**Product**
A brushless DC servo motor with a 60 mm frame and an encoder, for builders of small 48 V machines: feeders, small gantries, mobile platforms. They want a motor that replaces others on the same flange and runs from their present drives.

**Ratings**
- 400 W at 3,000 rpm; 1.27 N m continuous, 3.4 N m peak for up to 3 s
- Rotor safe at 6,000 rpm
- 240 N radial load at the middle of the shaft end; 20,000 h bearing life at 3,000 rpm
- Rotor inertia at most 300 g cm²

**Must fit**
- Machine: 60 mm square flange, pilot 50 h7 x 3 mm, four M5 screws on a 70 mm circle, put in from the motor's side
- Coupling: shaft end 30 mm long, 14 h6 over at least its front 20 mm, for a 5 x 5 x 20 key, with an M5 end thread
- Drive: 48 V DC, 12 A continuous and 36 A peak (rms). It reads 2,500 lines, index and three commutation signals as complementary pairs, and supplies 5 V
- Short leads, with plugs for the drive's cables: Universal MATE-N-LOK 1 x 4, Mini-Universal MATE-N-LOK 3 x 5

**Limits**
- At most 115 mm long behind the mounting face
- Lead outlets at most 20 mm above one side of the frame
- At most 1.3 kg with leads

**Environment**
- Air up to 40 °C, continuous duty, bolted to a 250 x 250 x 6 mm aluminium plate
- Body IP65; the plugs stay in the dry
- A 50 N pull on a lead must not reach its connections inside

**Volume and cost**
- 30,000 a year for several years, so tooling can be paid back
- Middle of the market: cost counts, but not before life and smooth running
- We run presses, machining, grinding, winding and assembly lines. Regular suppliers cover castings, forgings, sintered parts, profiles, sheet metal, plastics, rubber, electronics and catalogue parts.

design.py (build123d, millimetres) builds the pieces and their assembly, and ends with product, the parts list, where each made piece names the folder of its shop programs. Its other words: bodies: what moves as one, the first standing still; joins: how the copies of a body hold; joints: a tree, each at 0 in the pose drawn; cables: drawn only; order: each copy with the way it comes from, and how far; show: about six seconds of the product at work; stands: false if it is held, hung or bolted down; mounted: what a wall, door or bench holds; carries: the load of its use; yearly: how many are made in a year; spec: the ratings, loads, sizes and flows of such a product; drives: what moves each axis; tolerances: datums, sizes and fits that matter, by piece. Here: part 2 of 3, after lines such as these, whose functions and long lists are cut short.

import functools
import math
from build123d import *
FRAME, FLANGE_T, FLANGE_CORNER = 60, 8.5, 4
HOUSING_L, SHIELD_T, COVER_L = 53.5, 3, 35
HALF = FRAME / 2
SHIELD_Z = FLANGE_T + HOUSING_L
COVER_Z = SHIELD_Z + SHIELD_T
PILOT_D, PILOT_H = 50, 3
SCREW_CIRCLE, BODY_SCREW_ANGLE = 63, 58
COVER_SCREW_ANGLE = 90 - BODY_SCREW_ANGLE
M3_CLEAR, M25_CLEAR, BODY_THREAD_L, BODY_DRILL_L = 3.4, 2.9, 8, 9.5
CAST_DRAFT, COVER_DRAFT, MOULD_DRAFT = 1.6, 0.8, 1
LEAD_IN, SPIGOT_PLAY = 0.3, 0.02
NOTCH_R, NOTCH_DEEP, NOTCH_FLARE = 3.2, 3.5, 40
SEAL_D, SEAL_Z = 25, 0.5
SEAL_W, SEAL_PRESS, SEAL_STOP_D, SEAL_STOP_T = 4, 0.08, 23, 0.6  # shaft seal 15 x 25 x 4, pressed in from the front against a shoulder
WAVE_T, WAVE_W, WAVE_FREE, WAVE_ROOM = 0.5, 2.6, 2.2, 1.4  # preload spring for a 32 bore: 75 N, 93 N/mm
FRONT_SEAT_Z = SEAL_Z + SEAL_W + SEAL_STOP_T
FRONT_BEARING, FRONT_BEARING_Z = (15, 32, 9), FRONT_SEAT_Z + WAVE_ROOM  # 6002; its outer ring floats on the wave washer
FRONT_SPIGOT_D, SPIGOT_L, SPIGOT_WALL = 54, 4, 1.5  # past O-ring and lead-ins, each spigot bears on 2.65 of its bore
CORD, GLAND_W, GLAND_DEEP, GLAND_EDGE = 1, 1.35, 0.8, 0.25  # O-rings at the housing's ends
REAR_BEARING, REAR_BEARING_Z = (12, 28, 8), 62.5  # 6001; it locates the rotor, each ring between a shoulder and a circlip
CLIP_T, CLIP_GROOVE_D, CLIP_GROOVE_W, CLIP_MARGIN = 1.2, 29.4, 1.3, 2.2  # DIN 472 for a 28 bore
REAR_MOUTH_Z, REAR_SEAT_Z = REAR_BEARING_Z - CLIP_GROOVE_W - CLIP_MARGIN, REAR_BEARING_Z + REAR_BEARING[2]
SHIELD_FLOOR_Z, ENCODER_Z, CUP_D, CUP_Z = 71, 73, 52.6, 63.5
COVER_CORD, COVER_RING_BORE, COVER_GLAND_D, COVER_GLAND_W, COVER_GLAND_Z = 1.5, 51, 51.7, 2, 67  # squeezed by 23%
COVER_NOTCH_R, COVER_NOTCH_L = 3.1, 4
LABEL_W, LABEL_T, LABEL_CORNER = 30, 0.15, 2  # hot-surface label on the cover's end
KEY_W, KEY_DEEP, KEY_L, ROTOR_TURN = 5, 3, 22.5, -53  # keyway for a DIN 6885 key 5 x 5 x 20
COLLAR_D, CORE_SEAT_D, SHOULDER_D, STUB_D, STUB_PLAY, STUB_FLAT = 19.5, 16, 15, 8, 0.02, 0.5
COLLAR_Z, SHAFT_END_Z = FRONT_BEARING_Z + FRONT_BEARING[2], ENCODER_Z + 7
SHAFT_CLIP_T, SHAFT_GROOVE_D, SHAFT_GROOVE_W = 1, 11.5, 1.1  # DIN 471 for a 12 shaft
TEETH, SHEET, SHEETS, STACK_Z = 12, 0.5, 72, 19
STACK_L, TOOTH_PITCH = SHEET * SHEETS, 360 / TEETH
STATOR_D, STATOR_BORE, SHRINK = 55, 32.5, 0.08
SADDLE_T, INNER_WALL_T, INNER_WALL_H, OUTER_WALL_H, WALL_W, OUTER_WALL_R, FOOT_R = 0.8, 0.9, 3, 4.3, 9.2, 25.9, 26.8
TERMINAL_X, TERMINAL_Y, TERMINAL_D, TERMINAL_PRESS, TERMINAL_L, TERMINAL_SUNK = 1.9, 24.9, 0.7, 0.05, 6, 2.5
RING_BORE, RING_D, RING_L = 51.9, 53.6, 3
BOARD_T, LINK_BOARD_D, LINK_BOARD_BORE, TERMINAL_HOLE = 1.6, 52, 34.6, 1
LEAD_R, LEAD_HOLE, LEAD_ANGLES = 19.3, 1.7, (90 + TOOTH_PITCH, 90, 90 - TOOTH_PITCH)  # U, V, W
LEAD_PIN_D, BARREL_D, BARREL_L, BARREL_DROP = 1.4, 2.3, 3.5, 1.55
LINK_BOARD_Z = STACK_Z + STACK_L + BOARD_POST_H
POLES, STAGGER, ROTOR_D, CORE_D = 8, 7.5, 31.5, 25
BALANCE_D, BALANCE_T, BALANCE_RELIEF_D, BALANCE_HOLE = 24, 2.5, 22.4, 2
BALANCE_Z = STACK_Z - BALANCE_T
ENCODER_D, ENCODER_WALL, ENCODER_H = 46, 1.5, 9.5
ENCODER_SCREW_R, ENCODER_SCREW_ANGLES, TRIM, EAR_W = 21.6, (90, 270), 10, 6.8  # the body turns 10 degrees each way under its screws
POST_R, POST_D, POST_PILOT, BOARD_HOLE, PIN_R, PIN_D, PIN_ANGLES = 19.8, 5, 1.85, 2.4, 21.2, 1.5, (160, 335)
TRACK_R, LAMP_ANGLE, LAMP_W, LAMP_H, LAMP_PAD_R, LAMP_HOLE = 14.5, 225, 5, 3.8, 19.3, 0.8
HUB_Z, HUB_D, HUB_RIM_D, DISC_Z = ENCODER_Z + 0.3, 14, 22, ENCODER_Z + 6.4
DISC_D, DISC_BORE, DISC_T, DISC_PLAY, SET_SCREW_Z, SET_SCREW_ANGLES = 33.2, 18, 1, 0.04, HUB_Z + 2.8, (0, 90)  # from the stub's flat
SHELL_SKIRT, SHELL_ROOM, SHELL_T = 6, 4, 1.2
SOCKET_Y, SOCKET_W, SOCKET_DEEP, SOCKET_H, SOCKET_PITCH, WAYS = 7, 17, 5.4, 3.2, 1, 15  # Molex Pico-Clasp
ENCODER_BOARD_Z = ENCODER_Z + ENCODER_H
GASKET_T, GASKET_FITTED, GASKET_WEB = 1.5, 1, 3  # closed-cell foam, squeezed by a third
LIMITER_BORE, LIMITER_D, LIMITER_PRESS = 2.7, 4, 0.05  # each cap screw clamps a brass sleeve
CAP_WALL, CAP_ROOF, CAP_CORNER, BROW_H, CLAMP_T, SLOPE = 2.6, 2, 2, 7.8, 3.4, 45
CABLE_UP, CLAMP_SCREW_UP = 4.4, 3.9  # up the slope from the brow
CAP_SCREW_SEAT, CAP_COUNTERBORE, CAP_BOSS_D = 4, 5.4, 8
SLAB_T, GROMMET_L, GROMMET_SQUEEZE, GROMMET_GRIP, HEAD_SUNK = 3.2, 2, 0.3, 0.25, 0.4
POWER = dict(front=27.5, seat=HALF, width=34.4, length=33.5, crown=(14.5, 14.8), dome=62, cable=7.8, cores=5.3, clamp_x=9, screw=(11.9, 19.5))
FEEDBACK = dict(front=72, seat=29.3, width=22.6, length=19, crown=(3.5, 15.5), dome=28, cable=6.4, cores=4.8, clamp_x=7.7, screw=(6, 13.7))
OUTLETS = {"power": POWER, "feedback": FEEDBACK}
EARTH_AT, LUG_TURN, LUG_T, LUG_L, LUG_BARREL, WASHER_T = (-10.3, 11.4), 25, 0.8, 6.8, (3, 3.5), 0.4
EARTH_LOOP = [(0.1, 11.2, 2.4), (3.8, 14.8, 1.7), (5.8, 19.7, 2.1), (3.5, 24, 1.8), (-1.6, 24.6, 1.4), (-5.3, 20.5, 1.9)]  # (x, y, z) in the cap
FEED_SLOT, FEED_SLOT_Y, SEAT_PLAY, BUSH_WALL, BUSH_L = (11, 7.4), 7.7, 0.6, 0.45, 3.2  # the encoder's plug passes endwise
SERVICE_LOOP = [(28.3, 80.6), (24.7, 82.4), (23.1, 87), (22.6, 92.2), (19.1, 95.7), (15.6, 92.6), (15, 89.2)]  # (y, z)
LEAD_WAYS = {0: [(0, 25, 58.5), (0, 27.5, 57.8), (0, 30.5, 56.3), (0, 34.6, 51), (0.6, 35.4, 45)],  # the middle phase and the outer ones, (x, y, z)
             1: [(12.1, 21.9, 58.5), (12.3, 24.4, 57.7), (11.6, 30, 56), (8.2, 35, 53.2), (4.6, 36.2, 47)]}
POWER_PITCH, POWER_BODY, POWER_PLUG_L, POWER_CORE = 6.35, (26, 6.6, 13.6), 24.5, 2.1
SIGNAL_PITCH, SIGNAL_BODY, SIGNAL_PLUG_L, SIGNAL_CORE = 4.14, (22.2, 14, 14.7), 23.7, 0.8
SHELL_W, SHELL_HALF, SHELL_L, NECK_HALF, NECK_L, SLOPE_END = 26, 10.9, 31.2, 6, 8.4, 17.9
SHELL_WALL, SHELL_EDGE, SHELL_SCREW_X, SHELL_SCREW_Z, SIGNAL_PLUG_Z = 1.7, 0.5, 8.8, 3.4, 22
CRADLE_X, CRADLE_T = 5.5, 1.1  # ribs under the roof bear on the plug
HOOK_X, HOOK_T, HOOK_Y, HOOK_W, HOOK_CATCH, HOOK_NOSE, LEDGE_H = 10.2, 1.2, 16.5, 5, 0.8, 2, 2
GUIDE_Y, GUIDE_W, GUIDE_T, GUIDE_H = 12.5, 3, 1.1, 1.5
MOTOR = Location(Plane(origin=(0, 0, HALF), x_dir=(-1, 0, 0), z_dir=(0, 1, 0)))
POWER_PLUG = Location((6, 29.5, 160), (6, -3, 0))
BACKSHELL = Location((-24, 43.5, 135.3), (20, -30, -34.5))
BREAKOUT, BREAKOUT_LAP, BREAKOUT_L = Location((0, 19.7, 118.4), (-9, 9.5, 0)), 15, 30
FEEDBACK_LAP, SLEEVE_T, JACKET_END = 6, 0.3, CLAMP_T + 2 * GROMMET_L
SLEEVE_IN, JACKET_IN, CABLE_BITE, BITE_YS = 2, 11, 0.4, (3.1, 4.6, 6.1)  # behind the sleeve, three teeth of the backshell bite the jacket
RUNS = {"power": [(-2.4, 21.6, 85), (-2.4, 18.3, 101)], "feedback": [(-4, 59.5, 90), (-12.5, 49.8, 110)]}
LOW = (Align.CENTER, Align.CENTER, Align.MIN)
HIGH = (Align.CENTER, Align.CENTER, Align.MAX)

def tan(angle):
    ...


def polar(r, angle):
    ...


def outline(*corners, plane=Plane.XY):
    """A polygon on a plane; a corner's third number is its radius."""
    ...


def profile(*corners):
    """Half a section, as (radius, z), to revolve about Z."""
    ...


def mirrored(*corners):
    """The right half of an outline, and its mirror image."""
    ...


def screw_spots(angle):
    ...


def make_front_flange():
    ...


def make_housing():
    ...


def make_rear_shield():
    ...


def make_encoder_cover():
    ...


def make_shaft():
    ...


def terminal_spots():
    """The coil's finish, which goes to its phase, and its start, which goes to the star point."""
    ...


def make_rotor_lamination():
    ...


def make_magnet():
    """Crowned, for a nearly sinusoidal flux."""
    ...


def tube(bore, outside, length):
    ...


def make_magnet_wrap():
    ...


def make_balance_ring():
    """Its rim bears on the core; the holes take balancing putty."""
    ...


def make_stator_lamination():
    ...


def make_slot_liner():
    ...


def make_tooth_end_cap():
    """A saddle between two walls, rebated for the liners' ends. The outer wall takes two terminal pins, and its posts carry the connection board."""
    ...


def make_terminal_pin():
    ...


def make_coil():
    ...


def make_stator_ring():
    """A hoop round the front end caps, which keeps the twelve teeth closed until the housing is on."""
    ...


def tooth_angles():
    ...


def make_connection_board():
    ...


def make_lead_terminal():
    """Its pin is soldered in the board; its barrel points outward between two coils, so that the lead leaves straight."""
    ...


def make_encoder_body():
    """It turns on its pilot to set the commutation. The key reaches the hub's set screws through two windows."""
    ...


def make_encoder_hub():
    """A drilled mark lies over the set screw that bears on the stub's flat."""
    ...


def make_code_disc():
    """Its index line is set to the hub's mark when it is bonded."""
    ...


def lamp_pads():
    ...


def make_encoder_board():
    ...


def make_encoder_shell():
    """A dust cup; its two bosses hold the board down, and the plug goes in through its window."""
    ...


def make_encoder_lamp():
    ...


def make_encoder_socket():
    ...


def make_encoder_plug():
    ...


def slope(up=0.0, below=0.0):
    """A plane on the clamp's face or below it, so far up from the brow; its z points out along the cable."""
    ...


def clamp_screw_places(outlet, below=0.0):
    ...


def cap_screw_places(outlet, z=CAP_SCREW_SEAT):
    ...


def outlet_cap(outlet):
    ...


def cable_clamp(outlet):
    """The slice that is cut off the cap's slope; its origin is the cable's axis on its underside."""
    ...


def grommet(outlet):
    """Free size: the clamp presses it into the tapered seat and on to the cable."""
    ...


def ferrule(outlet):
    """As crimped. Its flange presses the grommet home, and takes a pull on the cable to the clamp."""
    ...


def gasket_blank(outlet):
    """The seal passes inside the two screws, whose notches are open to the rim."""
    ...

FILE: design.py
def gasket(outlet):
    with BuildPart() as sheet:
        extrude(gasket_blank(outlet), GASKET_T)
    return sheet.part


def make_power_cap():
    return outlet_cap("power")


def make_feedback_cap():
    return outlet_cap("feedback")


def make_power_clamp():
    return cable_clamp("power")


def make_feedback_clamp():
    return cable_clamp("feedback")


def make_power_grommet():
    return grommet("power")


def make_feedback_grommet():
    return grommet("feedback")


def make_power_gasket():
    return gasket("power")


def make_feedback_gasket():
    return gasket("feedback")


def make_power_ferrule():
    return ferrule("power")


def make_feedback_ferrule():
    return ferrule("feedback")


def make_cap_sleeve():
    with BuildPart() as sleeve:
        add(tube(LIMITER_BORE, LIMITER_D, CAP_SCREW_SEAT))
        chamfer(sleeve.edges().filter_by(GeomType.CIRCLE).sort_by(SortBy.RADIUS)[-2:], 0.15)
    return sleeve.part


def make_feed_bush():
    length, width = (across - 0.1 for across in FEED_SLOT)
    with BuildPart() as bush:
        with BuildSketch():
            SlotOverall(length, width)
            SlotOverall(length - 2 * BUSH_WALL, width - 2 * BUSH_WALL, mode=Mode.SUBTRACT)
        extrude(amount=BUSH_L)
    return bush.part


def make_earth_lug():
    """A flag terminal: its barrel lies across the tongue, in line with the core."""
    d, length = LUG_BARREL
    with BuildPart() as lug:
        with BuildSketch():
            Circle(2.6)
            Rectangle(LUG_L, 2.4, align=(Align.MIN, Align.CENTER))
            Circle(M25_CLEAR / 2 - 0.1, mode=Mode.SUBTRACT)
        extrude(amount=LUG_T)
        with Locations(Location((LUG_L, 0, d / 2 + 0.15), (90, 0, 0))):
            Cylinder(d / 2, length)
            Cylinder(POWER_CORE / 2, length, mode=Mode.SUBTRACT)
    return lug.part


def outlet_place(outlet):
    return Pos(0, OUTLETS[outlet]["front"], HALF + OUTLETS[outlet]["seat"])


def spot(place, x=0.0, y=0.0, z=0.0):
    return (place * Pos(x, y, z)).position


def heading(place, x=0.0, y=0.0, z=1.0):
    return (spot(place, x, y, z) - place.position).normalized()


# Pigtails and plugs


@functools.cache
def pigtail_path(outlet):
    """From inside the cap to the jacket's stripped end."""
    mouth = outlet_place(outlet) * slope(CABLE_UP).location
    end, lap = (BREAKOUT, BREAKOUT_LAP) if outlet == "power" else (BACKSHELL * Pos(0, 0, -FEEDBACK_LAP), FEEDBACK_LAP + JACKET_IN)
    with BuildLine() as path:
        Line(spot(mouth, z=-JACKET_END), mouth.position)
        Spline(mouth.position, *RUNS[outlet], end.position, tangents=(heading(mouth), heading(end)))
        Line(end.position, spot(end, z=lap))
    return Wire(path.edges())


def jacket(outlet):
    path = pigtail_path(outlet)
    with BuildPart() as sheath:
        with BuildSketch(Plane(path @ 0, x_dir=(1, 0, 0), z_dir=path % 0)):
            Circle(OUTLETS[outlet]["cable"] / 2)
            Circle(OUTLETS[outlet]["cores"] / 2, mode=Mode.SUBTRACT)
        sweep(path=path)
    return sheath.part


def make_power_cable():
    return jacket("power")


def make_feedback_cable():
    return jacket("feedback")


def make_power_sleeve():
    """Shrunk over the jacket's end and the four cores."""
    wide, narrow, t = POWER["cable"] / 2, POWER["cores"] / 2 - 0.05, SLEEVE_T
    with BuildPart() as sleeve:
        revolve(profile((wide, 0), (wide + t, 0), (wide + t, BREAKOUT_LAP + 0.7, 1), (narrow + t, BREAKOUT_LAP + 2, 1), (narrow + t, BREAKOUT_L - 5),
                        (narrow + 2 * t, BREAKOUT_L),
                        (narrow + t, BREAKOUT_L), (narrow, BREAKOUT_L - 5), (narrow, BREAKOUT_LAP + 1.8, 1.3), (wide, BREAKOUT_LAP + 0.5, 0.7)))
    return sleeve.part


def make_feedback_sleeve():
    return tube(FEEDBACK["cable"], FEEDBACK["cable"] + 2 * SLEEVE_T, FEEDBACK_LAP + SLEEVE_IN)


def power_ways():
    """Pins 1 to 4: U, V, W, earth."""
    return [(POWER_PITCH * (1.5 - k), 0) for k in range(4)]


def signal_ways():
    return [(SIGNAL_PITCH * (k % 5 - 2), SIGNAL_PITCH * (k // 5 - 1)) for k in range(WAYS)]


def make_power_plug():
    w, t, h = POWER_BODY
    with BuildPart() as plug:
        Box(w, t, h, align=LOW)
        fillet(plug.edges().filter_by(Axis.Z), 0.6)
        with BuildSketch(Plane.XY.offset(h)):
            with Locations(*power_ways()):
                Circle(2.65)
            with Locations((1.5 * POWER_PITCH - 1.3, 0), (-1.5 * POWER_PITCH - 1.3, 0)):
                RectangleRounded(2.7, 5.3, 0.4)
        extrude(amount=POWER_PLUG_L - h)
        for side in (1, -1):
            latch = [(w / 2 - 1, 12), (w / 2 + 2.6, 12), (w / 2 + 2.9, 5), (w / 2 + 4.6, 5), (w / 2 + 4.6, 6), (w / 2 + 4.1, 6.3), (w / 2 + 3.8, 21.5),
                     (w / 2 + 2.2, 21.5), (w / 2 + 1.2, 19.5), (w / 2 + 2.6, 19.5), (w / 2 + 2.6, 13.4), (w / 2 - 1, 13.4)]
            extrude(outline(*[(side * x, z) for x, z in latch], plane=Plane.XZ), t / 2 - 0.3, both=True)
        with Locations((0.8, -t / 2 - 0.8)):
            Box(15, 2, 1.8, align=LOW)
        with Locations((w / 2 - 2.6, -t / 2)):
            Box(1.2, 1.6, h, align=LOW)
        with Locations(*power_ways()):
            Hole(1.5)
            Cylinder(2.1, 6, align=LOW, mode=Mode.SUBTRACT)
        with Locations(*[(x, y, POWER_PLUG_L) for x, y in power_ways()]):
            Cylinder(1.9, 9, align=HIGH, mode=Mode.SUBTRACT)
    return plug.part


def contact(barrel, pin, length):
    with BuildPart() as part:
        revolve(profile((barrel / 2 - 0.35, 0), (barrel / 2, 0), (barrel / 2, length / 2), (pin / 2, length / 2 + 0.5),
                        (pin / 2, length, pin / 2 - 0.1), (0, length), (0, 3), (barrel / 2 - 0.35, 3)))
    return part.part


def make_power_contact():
    return contact(3, 2.1, 17)


def make_signal_contact():
    return contact(2, 1, 15)


def make_feedback_plug():
    w, t, h = SIGNAL_BODY
    with BuildPart() as plug:
        Box(w, t, h, align=LOW)
        fillet(plug.edges().filter_by(Axis.Z), 0.6)
        with BuildSketch(Plane.XY.offset(h)):
            with Locations(*signal_ways()):
                RectangleRounded(SIGNAL_PITCH - 0.4, SIGNAL_PITCH - 0.4, 0.5)
        extrude(amount=SIGNAL_PLUG_L - h)
        with Locations((0, 0, SHELL_L - SIGNAL_PLUG_Z - 1.6)):
            Box(5.8, t + 3, 3.6, align=LOW)
        with Locations((0, 0, 0.2)):
            Box(w + 2.4, 2.8, 4.6, align=LOW)
        with Locations((0, 0, SHELL_L - SIGNAL_PLUG_Z + 0.2)):
            Box(w + 2.4, 4.5, 3, align=LOW)
        with Locations(*signal_ways()):
            Hole(1)
        with Locations(*[(x, y, SIGNAL_PLUG_L) for x, y in signal_ways()]):
            Cylinder(1.3, 7, align=HIGH, mode=Mode.SUBTRACT)
    return plug.part


def backshell_block(inset, start, end):
    """The half shell's drafted outside, or a room so far inside it; the seam is z = 0, the cable end y = 0."""
    top, neck, lean = SHELL_HALF - inset, NECK_HALF - inset, tan(MOULD_DRAFT)
    shift = inset * 0.25
    with BuildPart() as block:
        with BuildSketch():
            with Locations((0, (start + end) / 2)):
                RectangleRounded(SHELL_W - 2 * inset, end - start, 0.7)
        extrude(amount=top, taper=MOULD_DRAFT)
        extrude(outline((-1, neck), (NECK_L + shift, neck, 1), (SLOPE_END + shift, top, 3), (SHELL_L + 1, top), (SHELL_L + 1, top + 1), (-1, top + 1),
                        plane=Plane.YZ), SHELL_W, both=True, mode=Mode.SUBTRACT)
    return block.part


@functools.cache
def backshell_room():
    # The hollow, the plug's cradle and the cable's bed
    w, t, _ = SIGNAL_BODY
    with BuildPart() as room:
        add(backshell_block(SHELL_WALL, 2 * SHELL_SCREW_Z, SHELL_L - SHELL_WALL))
        extrude(outline(*mirrored((w / 2 + 0.45, 0), (w / 2 + 0.05, t / 2 + 0.05)), plane=Plane.XZ.offset(SHELL_WALL + 1 - SHELL_L)), -SHELL_L)
        extrude(outline((SIGNAL_PLUG_Z, 0), (SIGNAL_PLUG_Z + 5, 0), (SIGNAL_PLUG_Z + 4.9, 1.5), (SIGNAL_PLUG_Z + 0.1, 1.5), plane=Plane.YZ),
                2 * SHELL_W, both=True)
        r, bed = FEEDBACK["cable"] / 2, SLEEVE_IN + 0.3
        teeth = [corner for y in BITE_YS for corner in ((r, y - 0.45), (r - CABLE_BITE, y - 0.35), (r - CABLE_BITE, y + 0.35), (r, y + 0.45))]
        way = outline((0, -1), (r + SLEEVE_T, -1), (r + SLEEVE_T, bed), (r, bed + 0.1), *teeth, (r, NECK_L), (0, NECK_L))
        revolve(way, Axis((0, 0, 0), (0, -1, 0)), 180)
        with BuildSketch(Plane.XY.offset(t / 2 + 0.05)):
            with Locations((CRADLE_X, (SIGNAL_PLUG_Z + SHELL_L) / 2), (-CRADLE_X, (SIGNAL_PLUG_Z + SHELL_L) / 2)):
                Rectangle(CRADLE_T, SHELL_L - SIGNAL_PLUG_Z)
            with Locations(*[(side * (HOOK_X - HOOK_T + 2), HOOK_Y + HOOK_W / 2) for side in (1, -1)]):
                Rectangle(4.3, HOOK_W + 0.3)
        extrude(amount=SHELL_HALF, taper=-MOULD_DRAFT, mode=Mode.SUBTRACT)
        with BuildSketch():
            with Locations((5.2, SHELL_SCREW_Z + 2), (-5.2, SHELL_SCREW_Z + 2)):
                SlotOverall(2 * SHELL_SCREW_Z + 1, 1.3, rotation=90)
        extrude(amount=NECK_HALF / 2, taper=2)
    return room.part


def backshell_notch():
    return extrude(outline(*mirrored((3, SHELL_L + 1), (3, SHELL_L - 4.5)), plane=Plane.XY.offset(SIGNAL_BODY[1] / 2)), SHELL_HALF, taper=-3, mode=Mode.PRIVATE)


def backshell_catches():
    # A hook on one side of each half snaps over the ledge on the other side of its mate; a guide tab keeps the two engaged
    roof, catch, wall = SIGNAL_BODY[1] / 2 + 0.05, LEDGE_H + 0.05, SHELL_W / 2 - SHELL_WALL + 0.2
    tip, ledge, barb = -catch - HOOK_NOSE, HOOK_X + 0.1, HOOK_X + 0.1 + HOOK_CATCH
    middle = Plane.XZ.offset(-HOOK_Y - HOOK_W / 2)
    with BuildPart() as catches:
        with BuildSketch(Plane.XY.offset(roof)):
            with Locations((HOOK_X - HOOK_T / 2, HOOK_Y + HOOK_W / 2)):
                Rectangle(HOOK_T + 0.2, HOOK_W + 0.2)
        extrude(amount=tip - roof, taper=0.6)
        extrude(outline((HOOK_X - 0.4, -catch), (barb, -catch), (barb, -catch - 0.3), (HOOK_X - 0.4, tip), plane=middle), HOOK_W / 2 - 0.1, both=True)
        extrude(outline((-wall, 0), (-ledge - HOOK_CATCH, 0), (-ledge, LEDGE_H / 2), (-ledge, LEDGE_H), (-wall, LEDGE_H), plane=middle), HOOK_W / 2, both=True)
        guide = GUIDE_T / 2 + 0.25 - wall
        with BuildSketch():
            with Locations((guide - 0.1, GUIDE_Y)):
                Rectangle(GUIDE_T + 0.2, GUIDE_W)
        extrude(amount=roof, taper=-0.6)
        with BuildSketch():
            with Locations((guide, GUIDE_Y)):
                Rectangle(GUIDE_T, GUIDE_W)
        extrude(amount=-GUIDE_H, taper=3)
    return catches.part


def make_backshell_half():
    """Both halves are alike: each takes one screw's head and the other's nut."""
    with BuildPart() as half:
        add(backshell_block(0, 0, SHELL_L))
        fillet(half.edges().filter_by(lambda e: e.bounding_box().min.Z > NECK_HALF - 0.1 and (abs(e.center().X) > 1 or not 1 < e.center().Y < SHELL_L - 1)), SHELL_EDGE)
        add(backshell_room(), mode=Mode.SUBTRACT)
        add(backshell_notch(), mode=Mode.SUBTRACT)
        add(backshell_catches())
        with Locations((SHELL_SCREW_X, SHELL_SCREW_Z, NECK_HALF)):
            CounterBoreHole(1.15, 2.25, 2)
        with Locations((-SHELL_SCREW_X, SHELL_SCREW_Z)):
            Hole(1.15)
        with BuildSketch(Plane.XY.offset(NECK_HALF)):
            with Locations((-SHELL_SCREW_X, SHELL_SCREW_Z)):
                RegularPolygon(2.08, 6, major_radius=False)
        extrude(amount=-1.7, mode=Mode.SUBTRACT)
    return half.part


# Standard parts


def cap_screw(length):
    """ISO 4762, M3."""
    with BuildPart() as screw:
        revolve(profile((0, -length), (1.15, -length), (1.5, 0.35 - length), (1.5, 0), (2.75, 0), (2.75, 2.7), (2.5, 3), (0, 3)))
        with BuildSketch(Plane.XY.offset(3)):
            RegularPolygon(1.25, 6, major_radius=False)
        extrude(amount=-1.65, mode=Mode.SUBTRACT)
    return screw.part


def cross_screw(section, top, span):
    with BuildPart() as screw:
        revolve(profile(*section))
        for angle in (0, 90):
            extrude(Rot(0, 0, angle) * outline(*mirrored((span / 2, top), (span / 6, top - span * 0.42)), plane=Plane.XZ), span / 10, both=True,
                    mode=Mode.SUBTRACT)
    return screw.part


def pan_screw(d, length, head, high, point=0.3):
    tip = 0.2 if point > 1 else d / 2 - point
    return cross_screw([(0, -length), (tip, -length), (d / 2, point - length), (d / 2, 0), (head / 2, 0), (head / 2, high, high * 0.55), (0, high)],
                       high, head * 0.56)


def make_clamp_screw():
    return cross_screw([(0, -8), (0.9, -8), (1.25, -7.4), (1.25, -1.25), (2.5, 0), (0, 0)], 0, 2.8)


def make_earth_screw():
    with BuildPart() as screw:
        revolve(profile((0, -5), (0.95, -5), (1.25, -4.7), (1.25, 0), (2.35, 0), (2.35, 0.4), (1.2, 1.35, 0.6), (0, 1.35)))
        with BuildSketch(Plane.XY.offset(1.35)):
            RegularPolygon(0.75, 6, major_radius=False)
        extrude(amount=-0.9, mode=Mode.SUBTRACT)
    return screw.part


def make_encoder_screw():
    """ISO 4762 M2.5 x 6, with its captive washer; the origin lies under the washer."""
    with BuildPart() as screw:
        revolve(profile((0, -5.5), (0.95, -5.5), (1.25, -5.2), (1.25, 0), (3, 0), (3, 0.5), (2.25, 0.5), (2.25, 2.75), (2, 3), (0, 3)))
        with BuildSketch(Plane.XY.offset(3)):
            RegularPolygon(1, 6, major_radius=False)
        extrude(amount=-1.3, mode=Mode.SUBTRACT)
    return screw.part


def make_toothed_washer():
    """Its teeth bite through the anodising, and lock the earth screw."""
    with BuildPart() as washer:
        add(tube(2.7, 5.5, WASHER_T))
        with PolarLocations(5.5 / 2, 6):
            Box(1.4, 1.2, WASHER_T, align=LOW, mode=Mode.SUBTRACT)
    return washer.part


def make_set_screw():
    with BuildPart() as screw:
        revolve(profile((0, -3), (1.15, -3), (1.5, -2.65), (1.5, 0), (0, 0)))
        with BuildSketch():
            RegularPolygon(0.75, 6, major_radius=False)
        extrude(amount=-1.2, mode=Mode.SUBTRACT)
    return screw.part


def make_nut():
    with BuildPart() as nut:
        with BuildSketch():
            RegularPolygon(2, 6, major_radius=False)
            Circle(1, mode=Mode.SUBTRACT)
        extrude(amount=1.6)
    return nut.part


def bearing_rings(bore, outside, width):
    rib, r, pitch, ball = bore / 2 + 0.16 * (outside - bore), outside / 2, (bore + outside) / 4, 0.14 * (outside - bore)
    land = r - 0.12 * (outside - bore)
    with BuildPart() as inner:
        add(tube(bore, 2 * rib, width))
        with Locations((0, 0, width / 2)):
            Torus(pitch, ball + 0.02, mode=Mode.SUBTRACT)
    with BuildPart() as outer:
        revolve(profile((rib + 0.2, 0.3), (land, 0.3), (land, 0), (r - LEAD_IN, 0), (r, LEAD_IN), (r, width - LEAD_IN), (r - LEAD_IN, width),
                        (land, width), (land, width - 0.3), (rib + 0.2, width - 0.3)))
        with Locations((0, 0, width / 2)):
            Torus(pitch, ball)
    return inner.part, outer.part


def make_retaining_ring():
    r = CLIP_GROOVE_D / 2
    with BuildPart() as ring:
        with BuildSketch():
            Circle(r)
            with Locations((0, 0.7)):
                Circle(r - 2.2, mode=Mode.SUBTRACT)
            with Locations(polar(r - 2.7, 68), polar(r - 2.7, 112)):
                Circle(2)
                Circle(1, mode=Mode.SUBTRACT)
            with Locations((0, r)):
                Rectangle(6, 10, mode=Mode.SUBTRACT)
        extrude(amount=CLIP_T)
    return ring.part


def make_shaft_circlip():
    r = SHAFT_GROOVE_D / 2
    with BuildPart() as ring:
        with BuildSketch():
            with Locations((0, -0.4)):
                Circle(r + 1.4)
            with Locations(polar(r + 1.8, 72), polar(r + 1.8, 108)):
                Circle(1.5)
                Circle(0.85, mode=Mode.SUBTRACT)
            Circle(r, mode=Mode.SUBTRACT)
            with Locations((0, r)):
                Rectangle(2, 8, mode=Mode.SUBTRACT)
        extrude(amount=SHAFT_CLIP_T)
    return ring.part


def make_wave_washer():
    """Three waves, at their free height."""
    r, middle, swing = FRONT_BEARING[1] / 2 - 0.2, (WAVE_ROOM - WAVE_T) / 2, (WAVE_FREE - WAVE_T) / 2
    edges = [Edge.make_spline([Vector(*polar(radius, a), middle + swing * math.cos(math.radians(3 * a))) for a in range(0, 360, 10)], periodic=True)
             for radius in (r - WAVE_W, r)]
    with BuildPart() as washer:
        add(Solid.extrude(Face.make_surface_from_curves(*edges), (0, 0, WAVE_T)))
    return washer.part


def make_seal_case():
    r, bore = (SEAL_D + SEAL_PRESS) / 2, FRONT_BEARING[0] / 2 + 0.7
    with BuildPart() as case:
        revolve(profile((bore, 0), (r, 0, 0.3), (r, SEAL_W - 0.8), (r - 0.2, SEAL_W), (r - 0.5, SEAL_W), (r - 0.5, 0.5), (bore, 0.5)))
    return case.part


def make_seal_lip():
    r, shaft = (SEAL_D + SEAL_PRESS) / 2 - 0.5, FRONT_BEARING[0] / 2
    with BuildPart() as lip:
        revolve(profile((shaft + 0.15, 0.5), (r, 0.5), (r, 1.1), (shaft + 1.2, 1.1), (shaft + 0.9, 3.3), (shaft + 0.3, 3.3), (shaft - 0.15, 2.7),
                        (shaft + 0.15, 1.4)))
    return lip.part


def o_ring(bore, cord=CORD):
    with BuildPart() as ring:
        Torus((bore + cord) / 2, cord / 2)
    return ring.part


def make_hot_surface_label():
    """A warning triangle, point up."""
    half, foot = LABEL_W / 2, LABEL_W / 2 * tan(30)
    with BuildPart() as label:
        extrude(outline((half, -foot, LABEL_CORNER), (0, 2 * foot, LABEL_CORNER), (-half, -foot, LABEL_CORNER)), LABEL_T)
    return label.part


# Places


def station(z, turn=0.0, over=False):
    """A place on the shaft's axis; over turns the piece to face the front."""
    return MOTOR * Location((0, 0, z), (0, 0, turn)) * Rot(180 * over, 0, 0)


def tooth(k, z=0.0, over=False):
    return station(STACK_Z + z, tooth_angles()[k] - 90) * Rot(0, 180 * over, 0)


def rotor_row(row):
    """Both rows start at the middle of the core; the front one is turned over."""
    return station(STACK_Z + STACK_L / 2, ROTOR_TURN, over=row == 0)


def screws_at(z, angle, over=False):
    return [station(z) * Pos(x, y) * Rot(180 * over, 0, 0) for x, y in screw_spots(angle)]


POWER_CAP, FEEDBACK_CAP = outlet_place("power"), outlet_place("feedback")
SHELL_HALVES = [BACKSHELL * Rot(0, 0, turn) * Rot(90, 0, 0) for turn in (0, 180)]
SIGNAL_PLUG = BACKSHELL * Pos(0, 0, SIGNAL_PLUG_Z)
SOCKET = station(ENCODER_BOARD_Z + BOARD_T) * Pos(0, SOCKET_Y)
SET_SCREWS = [station(SET_SCREW_Z, ROTOR_TURN + angle) * Location((STUB_D / 2 - flat + 3, 0, 0), (0, 90, 0)) for angle, flat in zip(SET_SCREW_ANGLES, (STUB_FLAT, 0))]
LAMP = station(ENCODER_Z + ENCODER_WALL, LAMP_ANGLE) * Pos(TRACK_R, 0)
LUG = POWER_CAP * Location((*EARTH_AT, WASHER_T), (0, 0, LUG_TURN))
LEAD_TERMINALS = [station(LINK_BOARD_Z, angle) * Pos(LEAD_R, 0) for angle in LEAD_ANGLES]

if __name__ == "__main__":
    front_inner, front_outer = bearing_rings(*FRONT_BEARING)
    rear_inner, rear_outer = bearing_rings(*REAR_BEARING)
    stator_sheet, rotor_sheet, magnet, balance_ring = make_stator_lamination(), make_rotor_lamination(), make_magnet(), make_balance_ring()
    liner, end_cap, coil, terminal_pin, half_shell = make_slot_liner(), make_tooth_end_cap(), make_coil(), make_terminal_pin(), make_backshell_half()
    lead_terminal, cap_sleeve = make_lead_terminal(), make_cap_sleeve()
    body_screw, cover_screw, set_screw, clamp_screw, nut = cap_screw(10), cap_screw(40), make_set_screw(), make_clamp_screw(), make_nut()
    outlet_screw, encoder_screw, shell_screw = pan_screw(2.5, 8, 5, 2.1), make_encoder_screw(), pan_screw(2, 10, 4, 1.6)
    board_screw, power_contact, signal_contact = pan_screw(2.2, 13, 4.2, 1.8, 1.75), make_power_contact(), make_signal_contact()
    assembly = Compound(children=[
        station(0) * make_front_flange(),  # Front flange-1
        station(FLANGE_T) * make_housing(),  # Housing-1
        station(SHIELD_Z) * make_rear_shield(),  # Rear shield-1
        station(COVER_Z) * make_encoder_cover(),  # Encoder cover-1
        station(COVER_Z + COVER_L) * make_hot_surface_label(),  # Hot surface label-1
        *[at * body_screw for at in screws_at(NOTCH_DEEP, BODY_SCREW_ANGLE, True) + screws_at(COVER_Z, BODY_SCREW_ANGLE)],  # Body screw, thread lock
        *[at * cover_screw for at in screws_at(COVER_Z + COVER_L - COVER_NOTCH_L, COVER_SCREW_ANGLE)],  # Cover screw, thread lock
        station(FLANGE_T + GLAND_DEEP / 2) * o_ring(FRONT_SPIGOT_D),  # Front O-ring-1
        station(SHIELD_Z - GLAND_DEEP / 2) * o_ring(STATOR_D),  # Rear O-ring-1
        station(COVER_GLAND_Z + COVER_GLAND_W / 2) * o_ring(COVER_RING_BORE, COVER_CORD),  # Cover O-ring-1
        station(SEAL_Z) * make_seal_case(),  # Shaft seal case-1
        station(SEAL_Z) * make_seal_lip(),  # Shaft seal lip-1
        station(FRONT_BEARING_Z) * front_inner,  # Front bearing inner ring-1
        station(FRONT_BEARING_Z) * front_outer,  # Front bearing outer ring-1
        station(FRONT_SEAT_Z) * make_wave_washer(),  # Wave washer-1
        station(REAR_BEARING_Z) * rear_inner,  # Rear bearing inner ring-1
        station(REAR_BEARING_Z) * rear_outer,  # Rear bearing outer ring-1
        station(REAR_BEARING_Z - CLIP_T) * make_retaining_ring(),  # Retaining ring-1
        station(REAR_SEAT_Z, ROTOR_TURN) * make_shaft_circlip(),  # Shaft circlip-1
        station(0, ROTOR_TURN) * make_shaft(),  # Shaft-1
        *[rotor_row(row) * Pos(0, 0, SHEET * n) * rotor_sheet for row in (0, 1) for n in range(SHEETS // 2)],  # Rotor lamination
        *[rotor_row(row) * Rot(0, 0, STAGGER / 2 + 360 / POLES * k) * magnet for row in (0, 1) for k in range(POLES)],  # Magnet
        station(STACK_Z) * make_magnet_wrap(),  # Magnet wrap-1
        station(BALANCE_Z, ROTOR_TURN) * balance_ring,  # Balance ring-1
        station(STACK_Z + STACK_L + BALANCE_T, ROTOR_TURN, True) * balance_ring,  # Balance ring-2
        *[tooth(k, SHEET * n) * stator_sheet for k in range(TEETH) for n in range(SHEETS)],  # Stator lamination
        *[tooth(k, STACK_L / 2, over) * liner for k in range(TEETH) for over in (False, True)],  # Slot liner
        *[tooth(k, z, z == 0) * end_cap for k in range(TEETH) for z in (0, STACK_L)],  # Tooth end cap
        *[tooth(k, STACK_L / 2) * coil for k in range(TEETH)],  # Coil
        *[tooth(k, STACK_L + OUTER_WALL_H - TERMINAL_SUNK) * Pos(x, y) * terminal_pin for k in range(TEETH) for x, y in terminal_spots()],  # Terminal pin
        station(STACK_Z - SADDLE_T - RING_L) * make_stator_ring(),  # Stator ring-1
        station(LINK_BOARD_Z) * make_connection_board(),  # Connection board-1
        *[at * lead_terminal for at in LEAD_TERMINALS],  # Lead terminal
        station(ENCODER_Z) * make_encoder_body(),  # Encoder body-1
        *[station(ENCODER_Z + ENCODER_WALL, a) * Pos(ENCODER_SCREW_R, 0) * encoder_screw for a in ENCODER_SCREW_ANGLES],  # Encoder screw, thread lock
        LAMP * make_encoder_lamp(),  # Encoder lamp-1
        station(HUB_Z, ROTOR_TURN) * make_encoder_hub(),  # Encoder hub-1
        *[at * set_screw for at in SET_SCREWS],  # Set screw, thread lock
        station(DISC_Z, ROTOR_TURN) * make_code_disc(),  # Code disc-1
        station(ENCODER_BOARD_Z) * make_encoder_board(),  # Encoder board-1
        SOCKET * make_encoder_socket(),  # Encoder socket-1
        SOCKET * make_encoder_plug(),  # Encoder plug-1
        station(ENCODER_BOARD_Z + BOARD_T) * make_encoder_shell(),  # Encoder shell-1
        *[station(ENCODER_BOARD_Z + BOARD_T + SHELL_ROOM + SHELL_T, a) * Pos(POST_R, 0) * board_screw for a in (0, 180)],  # Board screw
        POWER_CAP * make_power_gasket(),  # Power gasket-1
        POWER_CAP * make_power_cap(),  # Power cap-1
        POWER_CAP * slope(CABLE_UP, CLAMP_T).location * make_power_grommet(),  # Power grommet-1
        POWER_CAP * slope(CABLE_UP, CLAMP_T).location * make_power_ferrule(),  # Power ferrule-1
        POWER_CAP * slope(CABLE_UP, CLAMP_T).location * make_power_clamp(),  # Power clamp-1
        FEEDBACK_CAP * Pos(0, FEED_SLOT_Y, -BUSH_L) * make_feed_bush(),  # Feed bush-1
        FEEDBACK_CAP * make_feedback_gasket(),  # Feedback gasket-1
        FEEDBACK_CAP * make_feedback_cap(),  # Feedback cap-1
        FEEDBACK_CAP * slope(CABLE_UP, CLAMP_T).location * make_feedback_grommet(),  # Feedback grommet-1
        FEEDBACK_CAP * slope(CABLE_UP, CLAMP_T).location * make_feedback_ferrule(),  # Feedback ferrule-1
        FEEDBACK_CAP * slope(CABLE_UP, CLAMP_T).location * make_feedback_clamp(),  # Feedback clamp-1
        *[outlet_place(o) * at * cap_sleeve for o in OUTLETS for at in cap_screw_places(o, 0)],  # Cap sleeve
        *[outlet_place(o) * at * outlet_screw for o in OUTLETS for at in cap_screw_places(o)],  # Cap screw, thread lock
        *[outlet_place(o) * at * clamp_screw for o in OUTLETS for at in clamp_screw_places(o, HEAD_SUNK)],  # Clamp screw
        LUG * Pos(0, 0, -WASHER_T) * make_toothed_washer(),  # Toothed washer-1
        LUG * make_earth_lug(),  # Earth lug-1
        LUG * Pos(0, 0, LUG_T) * make_earth_screw(),  # Earth screw-1
        Location() * make_power_cable(),  # Power cable-1
        BREAKOUT * make_power_sleeve(),  # Power sleeve-1
        Location() * make_feedback_cable(),  # Feedback cable-1
        BACKSHELL * Pos(0, 0, -FEEDBACK_LAP) * make_feedback_sleeve(),  # Feedback sleeve-1
        POWER_PLUG * make_power_plug(),  # Power plug-1
        *[POWER_PLUG * Pos(x, y, 4) * power_contact for x, y in power_ways()],  # Power contact
        SIGNAL_PLUG * make_feedback_plug(),  # Feedback plug-1
        *[SIGNAL_PLUG * Pos(x, y, 5) * signal_contact for x, y in signal_ways()],  # Signal contact
        *[at * half_shell for at in SHELL_HALVES],  # Backshell half
        *[at * Pos(SHELL_SCREW_X, SHELL_SCREW_Z, NECK_HALF - 2) * shell_screw for at in SHELL_HALVES],  # Backshell screw
        *[at * Pos(-SHELL_SCREW_X, SHELL_SCREW_Z, NECK_HALF - 1.7) * nut for at in SHELL_HALVES],  # Backshell nut
    ])


# Wiring

POWER_COLOURS = ["#c02030", "#b8901e", "#2060a0", "#c4c030"]
SIGNAL_COLOURS = ["red", "black", "brown", "brown", "grey", "grey", "white", "white", "blue", "blue", "green", "green", "yellow", "yellow", "grey"]


def cable(d, colour, points, start=None, end=None):
    """A core through points; start and end are its headings there."""
    steps = [b - a for a, b in zip(points, points[1:])]
    ways = [start or steps[0], *[a * (b.length / a.length) + b * (a.length / b.length) for a, b in zip(steps, steps[1:])], end or steps[-1]]
    through = [["frame", [round(v, 2) for v in p], [round(v, 3) for v in w.normalized()]] for p, w in zip(points, ways)]
    return {"d": d, "finish": f"{colour} plastic", "through": through}


def in_jacket(outlet, u, v):
    """Points of a core that lies u across and v up from the jacket's middle, from the plug's end to the cap."""
    path, points = pigtail_path(outlet), []
    for share in (1, 0.85, 0.7, 0.55, 0.4, 0.3, 0.22, 0.16, 0.1, 0.05, 0):
        along = path % share
        across = (Vector(1, 0, 0) - along * along.X).normalized()
        points.append(path @ share + across * u + along.cross(across) * v)
    return points

def power_cores():
    lay, cores, barrel = POWER_CORE / 2 + 0.02, [], LUG * Pos(LUG_L, 0, LUG_BARREL[0] / 2 + 0.15)
    for colour, (u, v), (x, y), side in zip(POWER_COLOURS, ((1, -1), (1, 1), (-1, 1), (-1, -1)), power_ways(), (1, 0, -1, None)):
        points = [spot(POWER_PLUG, x, y, 7), spot(POWER_PLUG, x, y, 2), *[spot(BREAKOUT, u * lay, v * lay, BREAKOUT_L - z) for z in (1, 5)]]
        points += in_jacket("power", u * lay, v * lay)
        if side is None:
            # The earth core lies in a loop: it is the last to come taut, and lets the cap stand back while the lug is screwed down.
            points += [spot(POWER_CAP, *at) for at in EARTH_LOOP]
            points, end = points + [spot(barrel, y=LUG_BARREL[1] / 2)], heading(barrel, 0, -1, 0)
        else:
            terminal = LEAD_TERMINALS[1 - side]
            points += [spot(MOTOR, -(side or 1) * across, up, z) for across, up, z in LEAD_WAYS[abs(side)][::-1]]
            points, end = points + [spot(terminal, BARREL_L, 0, -BARREL_DROP)], heading(terminal, -1, 0, 0)
        cores.append(cable(POWER_CORE, colour, points, -heading(POWER_PLUG), end))
    return cores


def in_loop(u, v, pin):
    """Points of a core in the bight behind the encoder, which lets the cover draw back 35 mm for the plug to be pulled."""
    middle = [pigtail_path("feedback") @ 0, *[spot(MOTOR, 0, y, z) for y, z in SERVICE_LOOP], spot(SOCKET, 0, SOCKET_DEEP, SOCKET_H / 2)]
    fan = [0] * (len(SERVICE_LOOP) - 2) + [0.2, 0.8]
    return [here + (before - after).normalized().cross(Vector(1, 0, 0)) * v + Vector(u + (pin - u) * share, 0, 0)
            for before, here, after, share in zip(middle, middle[1:], middle[2:], fan)]


def signal_cores():
    cores = []
    for k, (colour, (x, y)) in enumerate(zip(SIGNAL_COLOURS, signal_ways())):
        u, v, pin = SIGNAL_CORE * (k // 3 - 2), SIGNAL_CORE * (k % 3 - 1), SOCKET_PITCH * (k - WAYS // 2)
        points = [spot(SIGNAL_PLUG, x, y, 8), spot(SIGNAL_PLUG, x, y, 0), *in_jacket("feedback", u, v), *in_loop(u, v, pin)]
        points += [spot(SOCKET, -pin, SOCKET_DEEP / 2 + 1.8, SOCKET_H / 2)]
        cores.append(cable(SIGNAL_CORE, colour, points, -heading(BACKSHELL), Vector(0, 0, -1)))
    for side, colour, (x, y) in zip((1, -1), ("black", "red"), lamp_pads()):
        lead = [spot(LAMP, LAMP_W / 2, side * 1.3, 1.7), spot(station(DISC_Z), x, y), spot(station(ENCODER_BOARD_Z), x, y)]
        cores.append(cable(0.6, colour, lead, heading(LAMP, 1, 0, 0), heading(MOTOR)))
    return cores


# Product


def copies(name, count, first=1):
    return [f"{name}-{first + k}" for k in range(count)]


def made(name, material, finish, **more):
    return {name: {"folder": name.lower().replace(" ", "_"), "material": material, "finish": finish, **more}}


def bought(name, what, finish, **more):
    return {name: {"bought": what, "finish": finish, **more}}


def put(names, way=None, travel=12, **more):
    step = {"put": [names] if isinstance(names, str) else names, **more}
    return {**step, "from": [round(v, 4) for v in Vector(way)], "travel": travel} if way else step


def female(d, start, end):
    return {"male": False, "d": d, "pitch": {2.5: 0.45, 3: 0.5, 5: 0.8}[d], "from": list(start), "to": list(end)}


def fit(d, z, size, **more):
    """A seat; its band lies on the diameter as drawn."""
    return {"at": [0, d / 2, z], "size": size, "position": 0.03, **more}


def gauged(d, z, size):
    return {"at": [0, d / 2, z], "size": size}


def level(r, z, within=0.02):
    return {"at": [0, r, z], "place": within}


def critical(datums, *features):
    return {"general": "ISO 2768-mK", "datums": [list(point) for point in datums], "features": list(features)}


FRONT, REAR, UP = (0, -1, 0), (0, 1, 0), (0, 0, 1)
STACKS = [copies("Stator lamination", SHEETS, 1 + SHEETS * k) for k in range(TEETH)]
ROWS = [copies("Rotor lamination", SHEETS // 2, 1 + SHEETS // 2 * row) for row in (0, 1)]
MAGNETS = [copies("Magnet", POLES, 1 + POLES * row) for row in (0, 1)]
FRONT_BEARING_RINGS, REAR_BEARING_RINGS = ([f"{end} bearing {ring} ring-1" for ring in ("inner", "outer")] for end in ("Front", "Rear"))


def stacking(name, sheets, way):
    return {"group": name, "steps": [put(sheets[0]), *[put(sheet, way, 1) for sheet in sheets[1:]]]}


def tooth_steps(k):
    """One tooth is stacked, insulated and wound on its own."""
    liners, caps = copies("Slot liner", 2, 2 * k + 1), copies("Tooth end cap", 2, 2 * k + 1)
    steps = stacking("", STACKS[k], REAR)["steps"] + [put(caps[0], FRONT, 3), put(caps[1], REAR, 3)]
    steps += [put(liner, heading(tooth(k), side, 0, 0), 6) for liner, side in zip(liners, (1, -1))]
    steps += [put(copies("Terminal pin", 2, 2 * k + 1), REAR, 4), put(f"Coil-{k + 1}", in_place="wound")]
    return {"group": f"tooth {k + 1}", "steps": steps}


def magnet_steps(row):
    return [put(name, heading(rotor_row(row), *polar(1, STAGGER / 2 + 360 / POLES * k), 0), 4) for k, name in enumerate(MAGNETS[row])]


def pigtail_steps(outlet, first):
    """A pigtail is made up and tested on the bench, with its cap."""
    name, out = outlet.capitalize(), heading(outlet_place(outlet) * slope().location)
    return [put(f"{name} cap-1"), put(copies("Cap sleeve", 2, first), UP, 16), put(f"{name} grommet-1", out, 6), put(f"{name} ferrule-1", out, 6),
            put(f"{name} clamp-1", out, 6), put(f"{name} cable-1", in_place="threaded"), put(copies("Clamp screw", 2, first), out, 9),
            put(f"{name} sleeve-1", heading(BREAKOUT if outlet == "power" else BACKSHELL), 19)]


def outlet_steps(outlet, first):
    return [put(f"{outlet.capitalize()} gasket-1", UP), put(f"@{outlet} pigtail", UP), put(copies("Cap screw, thread lock", 2, first), UP, 22)]


def inner_joins():
    # Each sheet's half-sheared pegs are driven into the next, and no adhesive lies between the sheets
    joins = [[a, b, "press"] for sheets in STACKS + ROWS for a, b in zip(sheets, sheets[1:])]
    # The housing is shrunk on and bonded over the whole stack; the stator's other "glue" is its impregnating varnish
    for k, sheets in enumerate(STACKS):
        joins += [[sheets[0], "Housing-1", "glue"], ["Stator ring-1", f"Tooth end cap-{2 * k + 1}", "glue"]]
        for pin in copies("Terminal pin", 2, 2 * k + 1):
            joins += [[pin, f"Tooth end cap-{2 * k + 2}", "press"], [f"Coil-{k + 1}", pin, "solder"], [pin, "Connection board-1", "solder"]]
        for n, end in ((1, sheets[0]), (2, sheets[-1])):
            joins += [[f"Tooth end cap-{2 * k + n}", end, "glue"], [f"Slot liner-{2 * k + n}", end, "glue"],
                      [f"Coil-{k + 1}", f"Tooth end cap-{2 * k + n}", "glue"]]
    joins += [[terminal, "Connection board-1", "solder"] for terminal in copies("Lead terminal", len(LEAD_ANGLES))]
    for sheets, magnets in zip(ROWS, MAGNETS):
        joins += [[sheets[0], "Shaft-1", "press"], *[[name, sheets[0], "glue"] for name in magnets]]
    return joins


BLACK, NYLON, CASTING = "#1c1d20 plastic", "#e4e4dc plastic", "aluminium A380"
POWER_PLUG_NAME = "Universal MATE-N-LOK plug, 4 ways, with crimp contacts, 600 V 19 A"
SIGNAL_PLUG_NAME = "Mini-Universal MATE-N-LOK plug, 15 ways, with crimp contacts"
SEAL_NAME = "radial shaft seal 15 x 25 x 4, steel case, FKM lip"

product = {
    "name": "Brushless servo motor, 60 mm, 400 W, 48 V",
    "yearly": 30000,
    "pieces": {
        **made("Front flange", CASTING, "aluminium"),
        **made("Housing", "aluminium 6063-T6", "#17181b anodised aluminium", threads=[
            *[female(3, (x, y, 0), (x, y, BODY_THREAD_L)) for x, y in screw_spots(BODY_SCREW_ANGLE)],
            *[female(3, (x, y, HOUSING_L), (x, y, HOUSING_L - BODY_THREAD_L)) for x, y in screw_spots(BODY_SCREW_ANGLE) + screw_spots(COVER_SCREW_ANGLE)]]),
        **made("Rear shield", CASTING, "aluminium"),
        **made("Encoder cover", CASTING, "aluminium"),
        **made("Shaft", "steel C45", "steel"),
        **made("Rotor lamination", "electrical steel M400-50A", "steel"),
        **made("Stator lamination", "electrical steel M400-50A", "steel"),
        **made("Balance ring", "brass C360", "brass"),
        **made("Slot liner", "PET", "white plastic"),  # polyester film faced with aramid paper (NMN), class F, 155 C
        **made("Tooth end cap", "PPS-GF40", NYLON),
        **made("Stator ring", "PA6-GF30 V0", NYLON),
        **made("Connection board", "FR4", "green"),
        **made("Encoder body", "PPS-GF40", BLACK),
        **made("Encoder shell", "PBT-GF30", BLACK),
        **made("Encoder hub", "aluminium 6061-T6", "aluminium"),
        **made("Encoder board", "FR4", "green"),
        **made("Power cap", "PA6-GF30 V0", BLACK),
        **made("Feedback cap", "PA6-GF30 V0", BLACK),
        **made("Power clamp", "PA6-GF30 V0", BLACK),
        **made("Feedback clamp", "PA6-GF30 V0", BLACK),
        **made("Power grommet", "rubber FKM", "black rubber"),
        **made("Feedback grommet", "rubber FKM", "black rubber"),
        **made("Power gasket", "foam", "black rubber"),
        **made("Feedback gasket", "foam", "black rubber"),
        **made("Backshell half", "PC-ABS V0", BLACK),
        **bought("Coil", "enamelled copper wire 0.53, grade 2, class H, 57 turns wound on the tooth", "copper", material="copper", grams=10.5),
        **bought("Terminal pin", "tinned brass terminal pin 0.7 x 6, knurled at its foot", "tin", material="brass C260"),
        **bought("Lead terminal", "right-angle board-in crimp terminal, 1.5 mm2", "tin", material="brass C260"),
        **bought("Magnet", "NdFeB N48SH arc magnet, crowned, 9.8 x 3.25 x 18, nickel plated", "nickel", material="NdFeB", grams=3.4),
        **bought("Magnet wrap", "glass fibre banding tape with epoxy resin", "#b9b48a plastic", material="glass fibre", grams=0.9),
        **bought("Front bearing inner ring", "BEARING 6002", "steel"),
        **bought("Front bearing outer ring", "BEARING 6002", "steel"),
        **bought("Rear bearing inner ring", "BEARING 6001", "steel"),
        **bought("Rear bearing outer ring", "BEARING 6001", "steel"),
        **bought("Retaining ring", "circlip DIN 472 28 x 1.2", "blackened steel", material="spring steel", flexible=True),
        **bought("Shaft circlip", "circlip DIN 471 12 x 1", "blackened steel", material="spring steel", flexible=True),
        **bought("Wave washer", "wave spring washer for a 32 bore, 0.5 thick, 2.2 free, 75 N at 1.4", "blackened steel", material="spring steel", flexible=True),
        **bought("Shaft seal case", SEAL_NAME, "steel", material="steel DC01"),
        **bought("Shaft seal lip", SEAL_NAME, "black rubber", material="rubber FKM"),
        **bought("Front O-ring", "ORING 54x1", "black rubber", material="rubber FKM"),
        **bought("Rear O-ring", "ORING 55x1", "black rubber", material="rubber FKM"),
        **bought("Cover O-ring", "ORING 51x1.5", "black rubber", material="rubber FKM"),
        **bought("Code disc", "glass encoder disc 33.2 x 18 x 1, 2500 lines, index, UVW for 8 poles", "clear", material="glass", grams=1.5),
        **bought("Encoder lamp", "collimated infrared LED 850 nm, 20 mA, 0.03 W, 110 C", "clear", material="PC", grams=0.2),
        **bought("Encoder socket", "Molex Pico-Clasp 202396-1507 socket, 15 ways, 105 C", NYLON, material="PA6", grams=0.3),
        **bought("Encoder plug", "Molex Pico-Clasp 501330-1500 plug, 15 ways, with crimp contacts, 105 C", NYLON, material="PA6", grams=0.3),
        **bought("Power cable", "jacket of a servo cable 4 x 1.5 mm2, 7.8 across, 300 V, with ETFE cores for 150 C", "#202226 rubber", material="TPU"),
        **bought("Feedback cable", "jacket and shield of an encoder cable 7 x 2 x 0.08 mm2, 6.4 across", "#202226 rubber", material="TPU"),
        **bought("Power ferrule", "flanged crimp ferrule for an 8 mm cable", "nickel", material="brass C260"),
        **bought("Feedback ferrule", "flanged crimp ferrule for a 6.5 mm cable", "nickel", material="brass C260"),
        **bought("Cap sleeve", "knurled brass compression limiter for M2.5, 4 x 4", "brass", material="brass C360"),
        **bought("Power sleeve", "heat-shrink tube 9.5, 30 long", "#3a4044 rubber", material="TPE"),
        **bought("Feedback sleeve", "heat-shrink tube 9.5, 8 long", "#202226 rubber", material="TPE"),
        **bought("Feed bush", "varnished glass fibre sleeving, 9 bore, cut from the coil", NYLON, material="glass fibre", grams=0.1),
        **bought("Power plug", POWER_PLUG_NAME, NYLON, material="PA6"),
        **bought("Power contact", POWER_PLUG_NAME, "tin", material="brass C260", grams=0.4),
        **bought("Feedback plug", SIGNAL_PLUG_NAME, NYLON, material="PA6"),
        **bought("Signal contact", SIGNAL_PLUG_NAME, "tin", material="brass C260", grams=0.15),
        **bought("Earth lug", "crimp flag ring terminal M2.5, 1.5 mm2", "tin", material="copper"),
        # The thread lock also seals the cap screws' holes, which run through to the inside.
        **bought("Body screw, thread lock", "ISO4762 M3x10", "blackened steel"),
        **bought("Cover screw, thread lock", "ISO4762 M3x40", "zinc steel"),
        **bought("Cap screw, thread lock", "ISO7045 M2.5x8", "blackened steel"),
        **bought("Encoder screw, thread lock", "socket cap screw M2.5 x 6 with captive washer, ISO 10644", "zinc steel", material="steel",
                 threads=[{"male": True, "d": 2.5, "pitch": 0.45, "from": [0, 0, -0.5], "to": [0, 0, -5.5]}]),
        **bought("Earth screw", "ISO7380 M2.5x5", "zinc steel"),
        **bought("Toothed washer", "toothed lock washer DIN 6797 A 2.7", "zinc steel", material="spring steel"),
        **bought("Set screw, thread lock", "ISO4026 M3x3", "blackened steel"),
        **bought("Board screw", "TAPPING 2.2x13", "zinc steel"),
        **bought("Clamp screw", "countersunk cross-recess screw for plastics 2.5 x 8", "blackened steel", material="steel",
                 threads=[{"male": True, "d": 2.5, "pitch": -1.1, "from": [0, 0, -1.25], "to": [0, 0, -8]}]),
        **bought("Backshell screw", "ISO7045 M2x10", "zinc steel"),
        **bought("Backshell nut", "ISO4032 M2", "zinc steel"),
        **bought("Hot surface label", "hot-surface warning label ISO 7010 W017, 30 wide, polyester film, adhesive for 150 C", "#f2c019 plastic", material="PET"),
    },
    "bodies": {
        "frame": ["Front flange-1"],
        "rotor": ["Shaft-1", *ROWS[0], *ROWS[1], *MAGNETS[0], *MAGNETS[1], "Magnet wrap-1", *copies("Balance ring", 2),
                  FRONT_BEARING_RINGS[0], REAR_BEARING_RINGS[0], "Shaft circlip-1", "Encoder hub-1", *copies("Set screw, thread lock", 2), "Code disc-1"],
    },
    "joins": [
        *inner_joins(),
        ["Magnet wrap-1", "Magnet-1", "glue"],  # its resin holds it to all sixteen
        *[[name, "Shaft-1", "press"] for name in (*copies("Balance ring", 2), FRONT_BEARING_RINGS[0], REAR_BEARING_RINGS[0])],
        ["Shaft seal case-1", "Front flange-1", "press"],  # the case is sold 0.1 to 0.2 over its bore
        ["Feed bush-1", "Encoder cover-1", "glue"],
        ["Hot surface label-1", "Encoder cover-1", "glue"],
        ["Retaining ring-1", "Rear shield-1", "snap"],
        ["Shaft circlip-1", "Shaft-1", "snap"],
        ["Code disc-1", "Encoder hub-1", "glue"],  # centred on its track, in an elastic adhesive
        ["Encoder lamp-1", "Encoder body-1", "glue"],
        ["Encoder socket-1", "Encoder board-1", "solder"],
        ["Encoder plug-1", "Encoder socket-1", "press"],  # its latch lets go under a finger
        # The sleeves are shrunk on. Each clamp wedges its grommet into a cone, which seals it on the jacket
        *[[f"{name} cable-1", f"{name} {part}-1", "press"] for name in ("Power", "Feedback") for part in ("grommet", "sleeve")],
        *[[f"{name} ferrule-1", f"{name} cable-1", "crimp"] for name in ("Power", "Feedback")],
        *[[sleeve, f"{name} cap-1", "press"] for name, first in (("Power", 1), ("Feedback", 3)) for sleeve in copies("Cap sleeve", 2, first)],
        *[["Feedback cable-1", half, "clamp"] for half in copies("Backshell half", 2)],
        [*copies("Backshell half", 2), "snap"],
    ],
    "joints": [{"name": "shaft", "type": "hinge", "on": "frame", "moves": "rotor", "at": [0, 0, HALF], "axis": [0, -1, 0]}],
    "drives": [{"joint": "shaft", "by": ["Coil-1", "Magnet-1"], "rated": 1.27, "peak": 3.4, "speed": 18000, "brake": False}],
    # Rails: U, V, W from the drive's 48 V bus, 12 A rated and 36 A peak, by pins 1 to 3 of the power plug to the connection board and coils.
    # The drive holds the root mean square to 12 A; a peak of 3 s warms the 1.5 mm2 cores by 10 K.
    # Earth by pin 4 to the lug on the housing. 5 V, 0.15 A from the drive by pins 1 and 2 of the feedback plug to the encoder board and its lamp;
    # U, V, W, A, B, Z go back as pairs on pins 3 to 14, the shield on 15. There is no brake, fan or stop button: the drive cuts the torque.
    "cables": power_cores() + signal_cores(),
    "order": [
        *[tooth_steps(k) for k in range(TEETH)],
        # The twelve teeth close radially, all at once, on a mandrel
        {"group": "stator", "steps": [
            put("@tooth 1"), *[put(f"@tooth {k + 1}", REAR, 52) for k in range(1, TEETH)],
            put("Stator ring-1", FRONT)]},
        stacking("front row", ROWS[0], FRONT),
        stacking("rear row", ROWS[1], REAR),
        {"group": "rotor", "steps": [
            put("Shaft-1"), put("Balance ring-1", REAR, 65), put("@front row", REAR, 63), put("@rear row", REAR, 45), put("Balance ring-2", REAR, 27),
            *magnet_steps(0), *magnet_steps(1), put("Magnet wrap-1", in_place="wound"), put(FRONT_BEARING_RINGS, FRONT, 47)]},
        {"group": "front end", "steps": [put("Front flange-1"), put("Wave washer-1", REAR), put("Front O-ring-1", REAR)]},
        {"group": "rear end", "steps": [
            put("Rear shield-1"), put(REAR_BEARING_RINGS, FRONT, 14), put("Retaining ring-1", FRONT, 6), put("Rear O-ring-1", FRONT, 6),
            put("Cover O-ring-1", REAR, 8), put("@rotor", FRONT, 24), put("Shaft circlip-1", REAR)]},
        {"group": "disc", "steps": [
            put("Encoder hub-1"), *[put(name, heading(at), 8) for name, at in zip(copies("Set screw, thread lock", 2), SET_SCREWS)], put("Code disc-1", REAR, 3)]},
        {"group": "reader", "steps": [put("Encoder board-1"), put("Encoder socket-1", REAR, 3)]},
        {"group": "link", "steps": [put("Connection board-1"), put(copies("Lead terminal", len(LEAD_ANGLES)), FRONT, 4)]},
        {"group": "power pigtail", "steps": pigtail_steps("power", 1)},
        {"group": "feedback pigtail", "steps": [
            *pigtail_steps("feedback", 3), put("Backshell half-2", heading(SHELL_HALVES[1])),
            put(["Feedback plug-1", *copies("Signal contact", WAYS)], heading(SHELL_HALVES[0])), put("Backshell half-1", heading(SHELL_HALVES[0])),
            *[put(f"Backshell {kind}-{k + 1}", heading(at)) for kind in ("nut", "screw") for k, at in enumerate(SHELL_HALVES)]]},
        # The phase cores, with their terminals crimped on, go through the window and out of the open rear end, and are soldered to the loose board.
        # The board then goes on its 24 pins while the cores are drawn back, and is soldered from behind.
        put("Housing-1"), put("@stator", REAR, 52), put("@link", REAR, 8),
        put("Toothed washer-1", UP), put("Earth lug-1", UP), put("Earth screw-1", UP), *outlet_steps("power", 1),
        put(["Power plug-1", *copies("Power contact", 4)], UP),
        # A fixture guides the rotor through the stator, and the front bearing into the flange.
        put("@front end", FRONT, 10), put(copies("Body screw, thread lock", 4), FRONT),
        put("@rear end", REAR, 96), put(copies("Body screw, thread lock", 4, 5), REAR),
        # The hub is locked on the stub's flat through the body's windows, which sets the commutation tracks within 3 degrees of the magnets.
        # With the board on, DC through two phases holds the rotor, the body is turned until the tracks switch, and its screws are tightened in their bays.
        put("Encoder body-1", REAR), put(copies("Encoder screw, thread lock", 2), REAR, 16), put("Encoder lamp-1", REAR), put("@disc", REAR),
        put("@reader", REAR, 5), put("Encoder shell-1", REAR, 14), put(copies("Board screw", 2), REAR, 15), put("Encoder plug-1", UP, 20),
        # The feedback pigtail's inner plug has passed endwise through gasket and cover before it is plugged in
        put("Encoder cover-1", REAR, 28), put(copies("Cover screw, thread lock", 4), REAR, 42), put("Feed bush-1", UP), *outlet_steps("feedback", 3),
        put(["Shaft seal case-1", "Shaft seal lip-1"], FRONT, 37),
        put("Hot surface label-1", REAR),
    ],
    "show": [
        {"move": {"shaft": 720}, "seconds": 2}, {"move": {"shaft": 810}, "seconds": 0.6}, {"move": {"shaft": 900}, "seconds": 0.6},
        {"move": {"shaft": 990}, "seconds": 0.6}, {"move": {"shaft": 0}, "seconds": 2.2},
    ],
    "carries": [{"on": ["Shaft-1"], "newtons": 240}],
    "tolerances": {
        "Front flange": critical([(HALF - 2, 0, 0), (PILOT_D / 2, 0, -1)], fit(PILOT_D, -1, "h7"), fit(FRONT_BEARING[1], COLLAR_Z - 5, "H6", ra=0.8),
                                 fit(FRONT_SPIGOT_D - SPIGOT_PLAY, FLANGE_T + 2, "h6"), fit(SEAL_D, SEAL_Z + 1, "H7"),
                                 level(FRONT_BEARING[1] / 2 - 1, FRONT_SEAT_Z, 0.05), level(HALF - 1, FLANGE_T, 0.05)),
        "Housing": critical([(HALF - 0.5, 0, 0), (FRONT_SPIGOT_D / 2, 0, 5)], fit(FRONT_SPIGOT_D, 5, "H7"), fit(STATOR_D, HOUSING_L / 2, "H7"),
                            *[level(r / 2 + GLAND_W - 0.3, z) for r, z in ((FRONT_SPIGOT_D, GLAND_DEEP), (STATOR_D, HOUSING_L - GLAND_DEEP))],
                            level(HALF - 0.5, HOUSING_L)),
